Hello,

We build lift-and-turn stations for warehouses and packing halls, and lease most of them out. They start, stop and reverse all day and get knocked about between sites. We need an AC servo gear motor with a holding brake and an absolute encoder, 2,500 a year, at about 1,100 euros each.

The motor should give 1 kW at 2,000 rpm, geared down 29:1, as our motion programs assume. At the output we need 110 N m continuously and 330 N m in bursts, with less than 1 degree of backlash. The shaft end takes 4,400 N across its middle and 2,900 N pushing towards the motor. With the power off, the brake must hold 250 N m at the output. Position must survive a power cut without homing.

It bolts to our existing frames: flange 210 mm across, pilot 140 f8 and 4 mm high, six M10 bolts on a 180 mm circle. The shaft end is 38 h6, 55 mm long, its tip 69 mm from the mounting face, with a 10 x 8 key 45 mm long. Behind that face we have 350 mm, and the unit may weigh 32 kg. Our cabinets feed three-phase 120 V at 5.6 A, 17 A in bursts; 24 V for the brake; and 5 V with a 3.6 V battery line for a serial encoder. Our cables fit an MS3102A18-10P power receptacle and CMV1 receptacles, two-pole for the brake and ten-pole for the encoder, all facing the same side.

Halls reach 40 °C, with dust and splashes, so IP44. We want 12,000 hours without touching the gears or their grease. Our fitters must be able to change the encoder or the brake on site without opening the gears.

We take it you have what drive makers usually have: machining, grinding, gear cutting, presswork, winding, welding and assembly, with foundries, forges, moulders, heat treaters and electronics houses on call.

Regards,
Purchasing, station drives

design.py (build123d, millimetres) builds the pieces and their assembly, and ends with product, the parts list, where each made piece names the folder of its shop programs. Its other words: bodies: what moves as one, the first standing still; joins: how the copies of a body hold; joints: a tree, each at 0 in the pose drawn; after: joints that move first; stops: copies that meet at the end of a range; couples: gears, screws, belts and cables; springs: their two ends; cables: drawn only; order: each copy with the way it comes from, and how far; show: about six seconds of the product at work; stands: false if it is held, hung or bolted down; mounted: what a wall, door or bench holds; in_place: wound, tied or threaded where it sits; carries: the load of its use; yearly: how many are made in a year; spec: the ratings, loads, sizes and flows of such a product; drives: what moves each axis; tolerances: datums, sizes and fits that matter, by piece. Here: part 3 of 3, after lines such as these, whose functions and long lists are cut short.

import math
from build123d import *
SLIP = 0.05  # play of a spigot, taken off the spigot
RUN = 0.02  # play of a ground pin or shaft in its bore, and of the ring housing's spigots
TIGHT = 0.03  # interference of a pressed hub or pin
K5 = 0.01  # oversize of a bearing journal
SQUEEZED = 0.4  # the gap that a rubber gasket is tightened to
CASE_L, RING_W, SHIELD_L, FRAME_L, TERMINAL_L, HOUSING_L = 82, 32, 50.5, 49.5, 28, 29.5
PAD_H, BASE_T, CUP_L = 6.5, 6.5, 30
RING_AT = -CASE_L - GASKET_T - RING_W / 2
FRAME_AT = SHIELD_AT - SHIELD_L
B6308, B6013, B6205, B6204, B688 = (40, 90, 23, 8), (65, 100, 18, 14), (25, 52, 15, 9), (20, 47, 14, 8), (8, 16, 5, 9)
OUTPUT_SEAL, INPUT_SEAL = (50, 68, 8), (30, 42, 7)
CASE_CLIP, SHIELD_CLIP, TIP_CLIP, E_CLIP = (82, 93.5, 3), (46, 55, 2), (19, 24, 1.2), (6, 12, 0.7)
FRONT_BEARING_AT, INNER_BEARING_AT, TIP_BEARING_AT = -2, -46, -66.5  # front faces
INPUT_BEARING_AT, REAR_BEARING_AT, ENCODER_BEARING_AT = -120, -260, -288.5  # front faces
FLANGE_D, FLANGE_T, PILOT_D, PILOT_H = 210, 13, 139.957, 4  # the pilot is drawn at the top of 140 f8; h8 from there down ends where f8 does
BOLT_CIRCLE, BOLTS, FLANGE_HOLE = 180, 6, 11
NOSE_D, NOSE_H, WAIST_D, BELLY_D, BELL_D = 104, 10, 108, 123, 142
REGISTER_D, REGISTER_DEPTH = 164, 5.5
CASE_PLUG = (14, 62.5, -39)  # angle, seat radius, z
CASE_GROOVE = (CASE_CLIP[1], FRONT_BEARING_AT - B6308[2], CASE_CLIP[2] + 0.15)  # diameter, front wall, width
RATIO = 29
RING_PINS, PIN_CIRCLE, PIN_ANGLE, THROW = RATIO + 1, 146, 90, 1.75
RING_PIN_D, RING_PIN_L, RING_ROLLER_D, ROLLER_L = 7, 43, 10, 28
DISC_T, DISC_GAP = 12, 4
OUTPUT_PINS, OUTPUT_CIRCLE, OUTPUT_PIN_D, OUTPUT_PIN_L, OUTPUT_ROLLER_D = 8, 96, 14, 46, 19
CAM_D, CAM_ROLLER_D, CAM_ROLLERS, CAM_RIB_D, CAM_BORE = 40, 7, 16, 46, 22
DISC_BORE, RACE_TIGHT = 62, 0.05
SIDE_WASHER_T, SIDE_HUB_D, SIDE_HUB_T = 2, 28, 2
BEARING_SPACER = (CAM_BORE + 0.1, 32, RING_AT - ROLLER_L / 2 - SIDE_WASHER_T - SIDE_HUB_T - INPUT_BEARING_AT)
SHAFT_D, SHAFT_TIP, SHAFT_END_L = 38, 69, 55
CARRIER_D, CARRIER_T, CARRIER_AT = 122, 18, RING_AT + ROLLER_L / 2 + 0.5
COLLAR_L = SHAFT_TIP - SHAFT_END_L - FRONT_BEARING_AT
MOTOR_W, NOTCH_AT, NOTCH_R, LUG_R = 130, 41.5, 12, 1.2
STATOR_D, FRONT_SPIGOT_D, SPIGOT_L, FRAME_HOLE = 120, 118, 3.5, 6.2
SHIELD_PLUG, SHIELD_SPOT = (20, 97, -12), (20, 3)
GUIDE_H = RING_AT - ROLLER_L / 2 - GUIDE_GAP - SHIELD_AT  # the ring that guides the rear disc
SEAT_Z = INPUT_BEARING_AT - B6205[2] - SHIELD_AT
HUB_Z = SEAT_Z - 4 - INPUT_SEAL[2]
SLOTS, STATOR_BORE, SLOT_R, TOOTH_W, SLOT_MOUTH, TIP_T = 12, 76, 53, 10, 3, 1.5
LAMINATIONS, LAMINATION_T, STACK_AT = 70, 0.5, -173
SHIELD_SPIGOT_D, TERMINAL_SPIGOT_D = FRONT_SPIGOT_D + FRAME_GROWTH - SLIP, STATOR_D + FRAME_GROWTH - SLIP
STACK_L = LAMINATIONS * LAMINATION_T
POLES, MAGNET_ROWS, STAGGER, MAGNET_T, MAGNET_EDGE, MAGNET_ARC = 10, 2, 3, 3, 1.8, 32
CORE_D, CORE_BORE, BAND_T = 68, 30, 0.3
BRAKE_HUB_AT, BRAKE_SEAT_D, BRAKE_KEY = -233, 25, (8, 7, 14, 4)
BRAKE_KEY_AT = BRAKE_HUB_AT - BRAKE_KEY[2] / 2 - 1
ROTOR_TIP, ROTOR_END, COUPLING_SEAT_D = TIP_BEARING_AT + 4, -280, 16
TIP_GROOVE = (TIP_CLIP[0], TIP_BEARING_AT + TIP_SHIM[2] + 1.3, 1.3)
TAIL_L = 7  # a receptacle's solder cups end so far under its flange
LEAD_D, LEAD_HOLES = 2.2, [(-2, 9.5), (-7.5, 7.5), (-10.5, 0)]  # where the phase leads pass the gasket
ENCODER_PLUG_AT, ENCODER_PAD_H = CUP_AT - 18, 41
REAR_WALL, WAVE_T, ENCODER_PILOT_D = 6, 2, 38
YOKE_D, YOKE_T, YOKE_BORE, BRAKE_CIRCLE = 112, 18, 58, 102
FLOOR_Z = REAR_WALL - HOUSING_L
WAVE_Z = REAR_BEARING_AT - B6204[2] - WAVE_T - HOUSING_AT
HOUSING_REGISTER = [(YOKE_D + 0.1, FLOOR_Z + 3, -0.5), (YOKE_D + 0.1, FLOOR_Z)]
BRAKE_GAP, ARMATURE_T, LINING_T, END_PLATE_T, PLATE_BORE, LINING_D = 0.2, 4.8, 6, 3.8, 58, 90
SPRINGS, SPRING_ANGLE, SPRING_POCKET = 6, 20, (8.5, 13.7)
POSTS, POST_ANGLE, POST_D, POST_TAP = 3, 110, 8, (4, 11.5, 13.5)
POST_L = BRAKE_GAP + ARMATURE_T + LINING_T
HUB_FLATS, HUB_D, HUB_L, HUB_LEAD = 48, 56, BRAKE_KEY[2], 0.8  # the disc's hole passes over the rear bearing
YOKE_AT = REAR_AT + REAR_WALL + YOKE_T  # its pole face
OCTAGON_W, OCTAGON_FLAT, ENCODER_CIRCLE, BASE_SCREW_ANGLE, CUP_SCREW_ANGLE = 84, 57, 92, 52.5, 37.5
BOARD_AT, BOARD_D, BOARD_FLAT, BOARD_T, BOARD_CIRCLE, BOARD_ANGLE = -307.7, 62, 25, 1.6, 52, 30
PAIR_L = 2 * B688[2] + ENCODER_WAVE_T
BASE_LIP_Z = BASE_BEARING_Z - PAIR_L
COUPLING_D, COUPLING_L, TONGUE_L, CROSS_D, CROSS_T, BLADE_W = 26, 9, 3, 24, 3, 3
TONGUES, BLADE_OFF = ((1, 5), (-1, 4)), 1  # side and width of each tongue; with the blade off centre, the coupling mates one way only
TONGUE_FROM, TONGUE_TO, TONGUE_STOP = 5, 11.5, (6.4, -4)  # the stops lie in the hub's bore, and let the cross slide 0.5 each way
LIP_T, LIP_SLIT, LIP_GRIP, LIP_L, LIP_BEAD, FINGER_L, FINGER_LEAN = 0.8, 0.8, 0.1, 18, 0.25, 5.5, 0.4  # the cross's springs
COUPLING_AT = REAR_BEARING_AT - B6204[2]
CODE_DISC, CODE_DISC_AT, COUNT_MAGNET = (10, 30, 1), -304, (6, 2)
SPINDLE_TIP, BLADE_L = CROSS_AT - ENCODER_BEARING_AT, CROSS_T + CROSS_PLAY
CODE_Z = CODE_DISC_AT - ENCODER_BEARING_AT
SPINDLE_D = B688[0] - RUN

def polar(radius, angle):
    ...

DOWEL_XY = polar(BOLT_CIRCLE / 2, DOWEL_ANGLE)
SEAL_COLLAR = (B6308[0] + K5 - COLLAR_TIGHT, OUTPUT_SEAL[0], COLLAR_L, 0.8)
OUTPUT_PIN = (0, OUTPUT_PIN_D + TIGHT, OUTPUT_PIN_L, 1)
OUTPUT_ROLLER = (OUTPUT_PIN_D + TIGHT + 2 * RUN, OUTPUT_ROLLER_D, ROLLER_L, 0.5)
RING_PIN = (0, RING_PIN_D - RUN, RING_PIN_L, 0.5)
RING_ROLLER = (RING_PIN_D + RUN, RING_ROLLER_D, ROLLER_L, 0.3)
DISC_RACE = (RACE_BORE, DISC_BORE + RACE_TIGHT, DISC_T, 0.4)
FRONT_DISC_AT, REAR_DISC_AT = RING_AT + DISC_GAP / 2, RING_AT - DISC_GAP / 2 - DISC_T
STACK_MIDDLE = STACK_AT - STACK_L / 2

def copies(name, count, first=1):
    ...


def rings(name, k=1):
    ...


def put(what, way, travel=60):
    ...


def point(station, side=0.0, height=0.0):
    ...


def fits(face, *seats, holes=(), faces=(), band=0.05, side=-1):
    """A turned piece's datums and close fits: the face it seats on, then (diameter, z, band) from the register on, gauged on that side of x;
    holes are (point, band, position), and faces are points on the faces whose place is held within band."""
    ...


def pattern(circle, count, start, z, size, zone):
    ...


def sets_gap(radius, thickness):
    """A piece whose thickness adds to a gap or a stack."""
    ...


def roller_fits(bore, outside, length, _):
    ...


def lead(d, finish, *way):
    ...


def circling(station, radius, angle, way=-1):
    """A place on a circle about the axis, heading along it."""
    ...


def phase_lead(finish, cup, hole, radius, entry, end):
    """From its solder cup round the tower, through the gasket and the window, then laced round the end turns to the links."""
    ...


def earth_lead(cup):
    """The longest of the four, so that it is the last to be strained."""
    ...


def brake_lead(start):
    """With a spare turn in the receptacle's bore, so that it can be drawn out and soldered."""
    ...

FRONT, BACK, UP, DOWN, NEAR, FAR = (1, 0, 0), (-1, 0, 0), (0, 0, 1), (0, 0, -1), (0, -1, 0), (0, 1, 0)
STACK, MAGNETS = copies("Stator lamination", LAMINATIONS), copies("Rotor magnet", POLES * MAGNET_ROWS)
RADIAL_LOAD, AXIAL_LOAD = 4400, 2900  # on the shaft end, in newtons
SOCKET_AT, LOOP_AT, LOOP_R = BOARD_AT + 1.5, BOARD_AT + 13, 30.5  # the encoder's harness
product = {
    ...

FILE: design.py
    # Ring rollers, output rollers, roller rows, balls and the disc spacer turn freely, and the friction disc and the coupling's cross float;
    # each is listed with the body that carries it. The grease is not drawn
    "bodies": {
        "frame": ["Input shield-1"],
        "output": ["Output shaft-1", "Output key-1", "Seal collar-1", "Front bearing inner-1", "Carrier bearing inner-1", "Tip bearing outer-1", "Disc spacer-1",
                   *copies("Output pin", OUTPUT_PINS), *copies("Output roller", OUTPUT_PINS)],
        "rotor": ["Rotor shaft-1", "Rotor core-1", "Rotor banding-1", *MAGNETS, "Eccentric-1", "Eccentric key-1", *copies("Roller bearing row", 2),
                  *copies("Side spacer", 2), "Bearing spacer-1", "Tip bearing inner-1", "Tip shim-1", "Tip retaining ring-1", "Input bearing inner-1", "Rear bearing inner-1",
                  "Brake hub-1", "Brake key-1", "Friction disc-1", "Coupling hub-1", "Coupling cross-1", "Encoder shaft-1", "Encoder clip-1",
                  *copies("Encoder bearing inner", 2), "Code disc-1", "Turn counter magnet-1"],
        "front disc": ["Cycloid disc-1", "Disc race-1"],
        "rear disc": ["Cycloid disc-2", "Disc race-2"],
        "armature": ["Brake armature-1"],
    },

    "joins": [
        # The seal collar, the carrier's bearing and the stator frame are warmed and shrunk on, and circlips are sprung in with pliers
        *[[piece, "Output shaft-1", "press"] for piece in ("Output key-1", "Seal collar-1", "Front bearing inner-1", "Carrier bearing inner-1", *copies("Output pin", OUTPUT_PINS))],
        *[[piece, "Rotor shaft-1", "press"] for piece in ("Rotor core-1", "Eccentric key-1", "Brake key-1", "Brake hub-1", "Coupling hub-1",
                                                          "Tip bearing inner-1", "Input bearing inner-1", "Rear bearing inner-1")],
        *[[f"Disc race-{k}", f"Cycloid disc-{k}", "press"] for k in (1, 2)],
        ["Ring dowel-1", "Ring housing-1", "press"], ["Output seal-1", "Output case-1", "press"], ["Input seal-1", "Input shield-1", "press"],
        ["Case retaining ring-1", "Output case-1", "snap"], ["Shield retaining ring-1", "Input shield-1", "snap"],
        ["Tip retaining ring-1", "Rotor shaft-1", "snap"], ["Encoder clip-1", "Encoder shaft-1", "snap"],
        *[[piece, "Stator frame-1", "press"] for piece in STACK],
        *[[a, b, "glue"] for a, b in zip(STACK, STACK[1:])],  # bonding varnish
        # The dipping varnish bonds insulators, liners, wedges and winding to the whole stack; one neighbour of each is listed
        ["Stator insulator-1", STACK[0], "glue"], ["Stator insulator-2", STACK[-1], "glue"],
        *[[liner, STACK[LAMINATIONS // 2], "glue"] for liner in copies("Slot liner", SLOTS)],
        *[["Stator winding-1", insulator, "glue"] for insulator in copies("Stator insulator", 2)],
        *[[wedge, "Stator winding-1", "glue"] for wedge in copies("Slot wedge", SLOTS)],
        *[[magnet, "Rotor core-1", "glue"] for magnet in MAGNETS],
        *[["Rotor banding-1", magnet, "glue"] for magnet in MAGNETS],
        ["Brake coil-1", "Brake yoke-1", "glue"],
        # The encoder's bearings are bonded under the wave washer's load, and the code disc is then centred on the running shaft
        *[[ring, "Encoder base-1", "glue"] for ring in copies("Encoder bearing outer", 2)],
        *[[ring, "Encoder shaft-1", "glue"] for ring in copies("Encoder bearing inner", 2)],
        ["Code disc-1", "Encoder shaft-1", "glue"], ["Turn counter magnet-1", "Encoder shaft-1", "glue"],
    ],
    "joints": [
        {"name": "brake", "type": "slide", "on": "frame", "moves": "armature", "at": point(YOKE_AT + BRAKE_GAP), "axis": list(BACK), "range": [0, BRAKE_GAP]},
        {"name": "output", "type": "hinge", "on": "frame", "moves": "output", "at": point(FRONT_BEARING_AT - B6308[2]), "axis": list(FRONT), "after": {"brake": BRAKE_GAP}},
        {"name": "rotor", "type": "hinge", "on": "frame", "moves": "rotor", "at": point(STACK_MIDDLE), "axis": list(FRONT)},
        {"name": "front disc", "type": "hinge", "on": "rotor", "moves": "front disc", "at": point(FRONT_DISC_AT + DISC_T / 2, 0, THROW), "axis": list(FRONT)},
        {"name": "rear disc", "type": "hinge", "on": "rotor", "moves": "rear disc", "at": point(REAR_DISC_AT + DISC_T / 2, 0, -THROW), "axis": list(FRONT)},
    ],
    "stops": [{"joint": "brake", "at": 0, "between": ["Brake armature-1", "Friction disc-1"]},
              {"joint": "brake", "at": BRAKE_GAP, "between": ["Brake armature-1", "Brake yoke-1"]}],
    # The ratio comes from 29 lobes rolling on 30 fixed rollers; a couple names the last contact, between a disc and an output roller
    "couples": [
        {"follows": "rotor", "drive": "output", "ratio": -RATIO, "between": ["Cycloid disc-1", "Output roller-1"]},
        {"follows": "front disc", "drive": "output", "ratio": RING_PINS, "between": ["Cycloid disc-1", "Output roller-1"]},
        {"follows": "rear disc", "drive": "output", "ratio": RING_PINS, "between": ["Cycloid disc-2", "Output roller-1"]},
    ],
    "springs": [{"copy": f"Brake spring-{k + 1}",
                 "from": ["frame", point(YOKE_AT - SPRING_POCKET[1], *polar(BRAKE_CIRCLE / 2, SPRING_ANGLE + 360 * k / SPRINGS))],
                 "to": ["armature", point(YOKE_AT + BRAKE_GAP, *polar(BRAKE_CIRCLE / 2, SPRING_ANGLE + 360 * k / SPRINGS))]} for k in range(SPRINGS)],
    # 4.8 N m rated and 14.3 peak at the rotor, times 29, at 90 % efficiency; 2000 rpm / 29 = 69 rpm rated, and 103 at the most
    "drives": [{"joint": "output", "by": ["Stator winding-1", "Rotor core-1"], "rated": 125, "peak": 370, "speed": 414, "brake": True}],
    # Rails, all from the amplifier's cabinet, whose stop button opens the amplifier's safe torque off input and the brake relay:
    #   motor, 120 V three-phase, 5.6 A rated and 17 A peak: power receptacle pins A, B, C to the winding, pin D to the earth screw, 1.5 mm2;
    #     the amplifier limits the current, and trips on overload and on the temperature that the encoder's controller reports; its cabinet has the breaker
    #   brake, 24 V 0.83 A from a supply of its own, with a varistor: brake receptacle to the coil, 0.14 mm2
    #   encoder, 5 V 0.1 A, a 3.6 V battery line and an RS-485 pair: encoder receptacle to socket J1 of the encoder board;
    #     the battery gives some 20 uA to the turn counter, and only while the 5 V is off
    "cables": [
        phase_lead("red plastic", 315, LEAD_HOLES[0], 49.1, 45, 12),
        phase_lead("white plastic", 45, LEAD_HOLES[1], 46.7, 45, -12),
        phase_lead("black plastic", 135, LEAD_HOLES[2], 44.3, 57, -36),
        earth_lead(225),
        brake_lead(0), brake_lead(180),
        # Six wires side by side, with a loop that lets the cup be held off while the plug goes in; the plug is not drawn
        lead(1, "grey plastic", ((ENCODER_PLUG_AT, 0, ENCODER_PAD_H + SQUEEZED - TAIL_L), DOWN), circling(ENCODER_PLUG_AT, LOOP_R, 80), circling(ENCODER_PLUG_AT, LOOP_R, 55),
             (((ENCODER_PLUG_AT + LOOP_AT) / 2, *polar(LOOP_R, 45)), FRONT), *[circling(LOOP_AT, LOOP_R, angle, 1) for angle in (55, 90, 125)],
             (((SOCKET_AT + LOOP_AT) / 2, *polar(LOOP_R, 135)), BACK), circling(SOCKET_AT, LOOP_R, 125), circling(SOCKET_AT, LOOP_R, 100), ((SOCKET_AT, 0, BOARD_FLAT - 1), DOWN)),
    ],
    # Each receptacle is soldered while it is held clear on its leads' spare turns; the reducer is greased just before the case goes on.
    # The friction disc is centred on a mandrel as the brake is screwed up, and the coil is fed to free it while it goes onto its hub
    "order": [
        put("Input shield-1", UP),
        put("Input seal-1", BACK),
        put(rings("Input bearing"), FRONT),
        put("Shield retaining ring-1", FRONT),
        {"group": "rotor", "steps": [
            put("Rotor shaft-1", UP), put("Rotor core-1", BACK, 120), put(MAGNETS[:POLES], FRONT, 140), put(MAGNETS[POLES:], BACK, 120),
            {"put": ["Rotor banding-1"], "in_place": "wound"}, put("Brake key-1", FAR), put("Brake hub-1", BACK), put(rings("Rear bearing"), BACK)]},
        put("@rotor", BACK, 130),
        {"group": "stack", "steps": [
            put(STACK[0], UP), *[put(sheet, BACK) for sheet in STACK[1:]], put("Stator insulator-1", FRONT), put("Stator insulator-2", BACK),
            put(copies("Slot liner", SLOTS), BACK), {"put": ["Stator winding-1"], "in_place": "wound"}, put(copies("Slot wedge", SLOTS), FRONT, 70)]},
        {"group": "stator", "steps": [put("Stator frame-1", UP), put("@stack", BACK, 80)]},
        put("Shield O-ring-1", BACK, 130),
        put("@stator", BACK, 130),
        put("Housing O-ring-1", BACK, 80),
        put("Terminal housing-1", BACK, 80),
        put(copies("Spring washer M5", 4), BACK),
        put(copies("Tie screw", 4), BACK, 100),
        {"group": "brake", "steps": [
            put("Brake yoke-1", UP), put("Brake coil-1", FRONT), put(copies("Brake spring", SPRINGS), FRONT), put(copies("Brake spacer", POSTS), FRONT),
            put("Brake armature-1", FRONT), put("Friction disc-1", FRONT), put("Brake plate-1", FRONT),
            put(copies("Spring washer M4", POSTS), FRONT), put(copies("Brake plate screw", POSTS), FRONT)]},
        {"group": "rear end", "steps": [
            put("Brake housing-1", UP), put("@brake", FRONT), put(copies("Sealing washer", 3), BACK), put(copies("Yoke screw, thread lock", 3), BACK),
            put("Receptacle gasket-1", UP), put("Brake receptacle-1", UP), put(copies("Spring washer M3", 4, 9), UP), put(copies("Receptacle screw", 4), UP),
            put("Wave washer-1", FRONT), put("Housing O-ring-2", FRONT)]},
        put("@rear end", BACK, 70),
        put(copies("Spring washer M5", 4, 5), BACK),
        put(copies("Housing screw", 4), BACK),
        put("Coupling hub-1", BACK),
        put("Coupling cross-1", BACK),
        {"group": "code wheel", "steps": [put("Encoder shaft-1", UP), put(["Code disc-1", "Turn counter magnet-1"], BACK)]},
        {"group": "encoder", "steps": [
            put("Encoder base-1", UP), put(rings("Encoder bearing", 2), FRONT), put("Encoder wave washer-1", FRONT), put(rings("Encoder bearing"), FRONT),
            put("@code wheel", BACK), {"put": ["Encoder clip-1"], "path": [[0, -7, 0], [30, 0, 0]]}, put("Encoder board-1", BACK), put(copies("Board screw, thread lock", 3), BACK)]},
        put("Encoder gasket-1", BACK),
        put("@encoder", BACK),
        put(copies("Spring washer M4", 4, POSTS + 1), BACK),
        put(copies("Encoder screw", 4), BACK),
        put("Encoder gasket-2", BACK),
        put("Encoder cup-1", BACK),
        put(copies("Spring washer M3", 4), BACK),
        put(copies("Cup screw", 4), BACK),
        put(["Earth lug-1", "Box gasket-1", "Receptacle gasket-2"], UP),
        put("Spring washer M4-8", UP),
        put("Earth screw-1", UP),
        put("Connector box-1", UP),
        put(copies("Box washer", 4), UP),
        put(copies("Box screw", 4), UP),
        put("Power gasket-1", UP),
        put(["Power receptacle-1", "Encoder receptacle-1"], UP),
        put(copies("Spring washer M3", 4, 5) + copies("Spring washer M3", 4, 13), UP),
        put(copies("Power receptacle screw", 4) + copies("Receptacle screw", 4, 5), UP),
        put("Bearing spacer-1", FRONT, 70),
        put("Side spacer-2", FRONT, 70),
        put("Eccentric key-1", FAR, 120),
        {"group": "ring", "steps": [
            put("Ring housing-1", UP), put("Ring dowel-1", FRONT),
            *[{"put": [f"Ring roller-{k + 1}"], "path": [[0, *polar(-20, PIN_ANGLE + 360 * k / RING_PINS)], [50, 0, 0]]} for k in range(RING_PINS)],
            put(copies("Ring pin", RING_PINS), FRONT)]},
        put("Ring gasket-2", FRONT, 70),
        put("@ring", FRONT, 70),
        *[{"group": f"disc {k}", "steps": [put(f"Cycloid disc-{k}", UP), put(f"Disc race-{k}", FRONT)]} for k in (1, 2)],
        put("@disc 2", FRONT, 70),
        put("Roller bearing row-2", FRONT, 70),
        put("Eccentric-1", FRONT, 70),
        put("Roller bearing row-1", FRONT),
        put("Disc spacer-1", FRONT),
        put("@disc 1", FRONT),
        put("Side spacer-1", FRONT),
        put(rings("Tip bearing"), FRONT),
        put("Tip shim-1", FRONT),
        put("Tip retaining ring-1", FRONT),
        put(copies("Output roller", OUTPUT_PINS), FRONT),
        put(copies("Case stud", BOLTS), FRONT, 90),
        put("Ring gasket-1", FRONT),
        {"group": "carrier", "steps": [put("Output shaft-1", UP), put(copies("Output pin", OUTPUT_PINS), BACK), put(rings("Carrier bearing"), FRONT, 150)]},
        {"group": "case", "steps": [
            put("Output case-1", UP), put(rings("Front bearing"), BACK, 100), put("Case retaining ring-1", BACK, 80), put("@carrier", BACK, 170),
            put("Seal collar-1", FRONT, 90), put("Output seal-1", FRONT, 90), put("Output key-1", NEAR, 110)]},
        put("@case", FRONT, 80),
        *[{"put": [f"{name}-{k + 1}"], "path": [[20, 0, 0], [0, *polar(40, 360 * k / BOLTS)]]} for name in ("Spring washer M8", "Case nut") for k in range(BOLTS)],
        *[put(f"{name}-{k}", (0, *polar(1, seat[0]))) for k, seat in ((1, CASE_PLUG), (2, SHIELD_PLUG)) for name in ("Plug seal", "Grease plug")],
        put("Eye bolt-1", FAR),
    ],
    "show": [{"move": {"brake": BRAKE_GAP}, "seconds": 0.4}, {"move": {"output": 720}, "seconds": 3, "steady": True},
             {"move": {"output": 540}, "seconds": 1}, {"move": {"output": 360}, "seconds": 1.2}, {"move": {"brake": 0}, "seconds": 0.4}],
    "tolerances": {
        "Output case": fits([0, BOLT_CIRCLE / 2, -CASE_L], (REGISTER_D, 3 - CASE_L, "H6"), (B6013[1], INNER_BEARING_AT - 9, "H7"), (B6308[1], FRONT_BEARING_AT - 9, "H7"),
                            (PILOT_D, PILOT_H / 2, "h8"), (OUTPUT_SEAL[1], NOSE_H - 4, "H8"), holes=[([*DOWEL_XY, 5 - CASE_L], "H7", 0.03)],
                            faces=[[0, B6308[1] / 2 - 2, FRONT_BEARING_AT], [0, B6308[1] / 2 + 1, CASE_GROOVE[1] - CASE_GROOVE[2]]]),
        "Ring housing": fits([0, BOLT_CIRCLE / 2, -RING_W / 2], *[(REGISTER_D - RUN, side * (RING_W / 2 + 2), "js6") for side in (-1, 1)],
                             holes=[([*DOWEL_XY, 0], "H7", 0.03), *pattern(PIN_CIRCLE, RING_PINS, PIN_ANGLE, RING_W / 2 + 2, "H7", 0.03)], faces=[[0, BOLT_CIRCLE / 2, RING_W / 2]]),
        "Input shield": fits([0, BOLT_CIRCLE / 2, 0], (REGISTER_D, -3, "H6"), (B6205[1], SEAT_Z + 7, "H7"), (SHIELD_SPIGOT_D, -SHIELD_L - 1.5, "h7"),
                             (INPUT_SEAL[1], HUB_Z + 4, "H8"), holes=[([*DOWEL_XY, -5], "H7", 0.03)],
                             faces=[[0, OUTPUT_CIRCLE / 2, GUIDE_H], [0, B6205[1] / 2 - 1.5, SEAT_Z], [MOTOR_W / 2 - 2, 0, -SHIELD_L]]),
        "Output shaft": fits([0, B6013[0] / 2 + 2.5, INNER_BEARING_AT - B6013[2]], (B6013[0] + K5, INNER_BEARING_AT - 9, "js5"), (B6308[0] + K5, FRONT_BEARING_AT - 9, "js5"),
                             (SHAFT_D, SHAFT_TIP - SHAFT_END_L + 3, "h6"), (B6204[1], TIP_BEARING_AT - 7, "H7"),
                             holes=pattern(OUTPUT_CIRCLE, OUTPUT_PINS, 0, CARRIER_AT + CARRIER_T / 2, "JS7", 0.03),
                             faces=[[0, B6308[0] / 2 + 3, FRONT_BEARING_AT - B6308[2]], *[[0, CARRIER_D / 2 - 3, z] for z in (CARRIER_AT, CARRIER_AT + CARRIER_T)]]),
        "Output pin": fits([0, 0, 0], (OUTPUT_PIN[1], OUTPUT_PIN_L / 2, "js5"), faces=[[0, 0, OUTPUT_PIN_L]], band=0.1),
        "Output roller": roller_fits(*OUTPUT_ROLLER),
        "Ring pin": fits([0, 0, 0], (RING_PIN[1], RING_PIN_L / 2, "js5")),
        "Ring roller": roller_fits(*RING_ROLLER),
        "Cycloid disc": fits([0, DISC_BORE / 2 + 3, 0], (DISC_BORE, DISC_T / 2, "H6"), holes=pattern(OUTPUT_CIRCLE, OUTPUT_PINS, 0, DISC_T / 2, "H7", 0.03),
                             faces=[[0, DISC_BORE / 2 + 3, DISC_T]], band=0.02, side=1),
        "Disc race": roller_fits(*DISC_RACE),
        "Eccentric": fits([0, CAM_BORE / 2 + 3, -ROLLER_L / 2], (CAM_BORE, 0, "H6"), faces=[[0, CAM_BORE / 2 + 3, ROLLER_L / 2]], band=0.02,
                          holes=[([0, side * (THROW + (CAM_D - RUN) / 2), side * (DISC_GAP + DISC_T) / 2], "js5", 0.02) for side in (1, -1)]),
        "Side spacer": sets_gap(SIDE_HUB_D / 2 - 1, SIDE_WASHER_T + SIDE_HUB_T),
        "Bearing spacer": sets_gap(BEARING_SPACER[1] / 2 - 2, BEARING_SPACER[2]),
        "Seal collar": fits([0, OUTPUT_SEAL[0] / 2 - 2.5, 0], (SEAL_COLLAR[0], COLLAR_L / 2, "JS6")),
        "Stator frame": fits([MOTOR_W / 2 - 1, 0, 0], (FRONT_SPIGOT_D, -SPIGOT_L, "H7"), (STATOR_D, STACK_MIDDLE - FRAME_AT, "H7"), faces=[[MOTOR_W / 2 - 1, 0, -FRAME_L]]),
        "Terminal housing": fits([MOTOR_W / 2 - 2, 0, 0], (TERMINAL_SPIGOT_D, 1.5, "h7"), (STATOR_D, 2.5 - TERMINAL_L, "H7"), faces=[[MOTOR_W / 2 - 1, 0, -TERMINAL_L]]),
        "Rotor shaft": fits([0, INPUT_SEAL[0] / 2 - 1.5, INPUT_BEARING_AT - B6205[2]], (B6205[0] + K5, INPUT_BEARING_AT - 7, "js5"), (CORE_BORE + TIGHT, STACK_MIDDLE, "js5"),
                            *[(B6204[0] + K5, station - 7, "js5") for station in (TIP_BEARING_AT, REAR_BEARING_AT)], (CAM_BORE - RUN, RING_AT, "js5"),
                            (BRAKE_SEAT_D + TIGHT, BRAKE_KEY_AT, "js5"), (COUPLING_SEAT_D + TIGHT, ROTOR_END + 3, "js5"),
                            faces=[[0, TIP_CLIP[0] / 2 + 0.25, TIP_GROOVE[1]], [0, B6204[0] / 2 + 1, REAR_BEARING_AT], [0, COUPLING_SEAT_D / 2 + 0.7, COUPLING_AT]]),
        "Rotor core": fits([CORE_D / 2 - 2, 0, STACK_L / 2], (CORE_BORE, 0, "JS7")),
        "Brake housing": fits([MOTOR_W / 2 - 2, 0, 0], (STATOR_D - SLIP, 1.5, "h7"), (B6204[1] + RUN, WAVE_Z + 7, "JS7"), (ENCODER_PILOT_D, -HOUSING_L - PAD_H + 1.5, "H7"),
                              (HOUSING_REGISTER[0][0], FLOOR_Z + 1, "JS8"), faces=[[0, B6204[1] / 2 - 2, WAVE_Z], [0, OCTAGON_W / 2 - 3, -HOUSING_L - PAD_H]]),
        "Brake yoke": fits([YOKE_BORE / 2 + 2, 0, -YOKE_T], (YOKE_D, 2 - YOKE_T, "js8")),
        "Brake spacer": sets_gap(POST_D / 2 - 1, POST_L),
        "Friction disc": sets_gap(LINING_D / 2 - 8, LINING_T),
        "Brake hub": fits([0, HUB_FLATS / 2 - 2, HUB_L], (BRAKE_SEAT_D, HUB_L / 2, "JS7")),
        "Coupling hub": fits([0, COUPLING_D / 2 - 2, COUPLING_L], (COUPLING_SEAT_D, COUPLING_L - 3, "JS7"), band=0.02,
                             faces=[[0, COUPLING_D / 2 - 2, 0], *[[side * (COUPLING_D / 2 - 2), way * width / 2, TONGUE_L / 2] for side, width in TONGUES for way in (1, -1)]]),
        "Coupling cross": fits([0, CROSS_D / 2 - 1, 0], faces=[[BLADE_OFF - BLADE_W / 2, 0, -CROSS_T / 2],
                                                              [BLADE_OFF + BLADE_W / 2 - LIP_GRIP + LIP_BEAD, LIP_L / 4, -CROSS_T / 2],
                                                              *[[side * (TONGUE_TO - 2), -width / 2, TONGUE_L / 2] for side, width in TONGUES]], band=0.06),
        "Encoder base": fits([0, OCTAGON_W / 2 - 3, 0], (ENCODER_PILOT_D - SLIP, 1.5, "h7"), (B688[1] + RUN, BASE_LIP_Z + PAIR_L / 2, "JS7"), faces=[[0, B688[1] / 2 - 0.7, BASE_LIP_Z]]),
        "Encoder shaft": fits([0, B688[0] / 2 + 0.5, -PAIR_L], (SPINDLE_D, -PAIR_L / 2, "js5"), band=0.02,
                              faces=[[0, CODE_DISC[0], CODE_Z], *[[BLADE_OFF + side * BLADE_W / 2, 0, SPINDLE_TIP - BLADE_L / 2] for side in (1, -1)]]),
    },
    "stands": False, "mounted": ["Output case-1"],
    "carries": [{"on": ["Output shaft-1"], "newtons": RADIAL_LOAD}],
    "spec": {"grams": 29000, "size": [385, None, None], "volts": 120, "watts": 1000, "ip": 44, "rpm": 2000,
             "mates": [["Output case-1", f"PCD {BOLT_CIRCLE}"]],
             "loads": [{"on": "Output shaft-1", "newtons": RADIAL_LOAD, "way": list(DOWN), "at": point(SHAFT_TIP - SHAFT_END_L / 2)},
                       {"on": "Output shaft-1", "newtons": AXIAL_LOAD, "way": list(BACK), "at": point(SHAFT_TIP)}]},
}
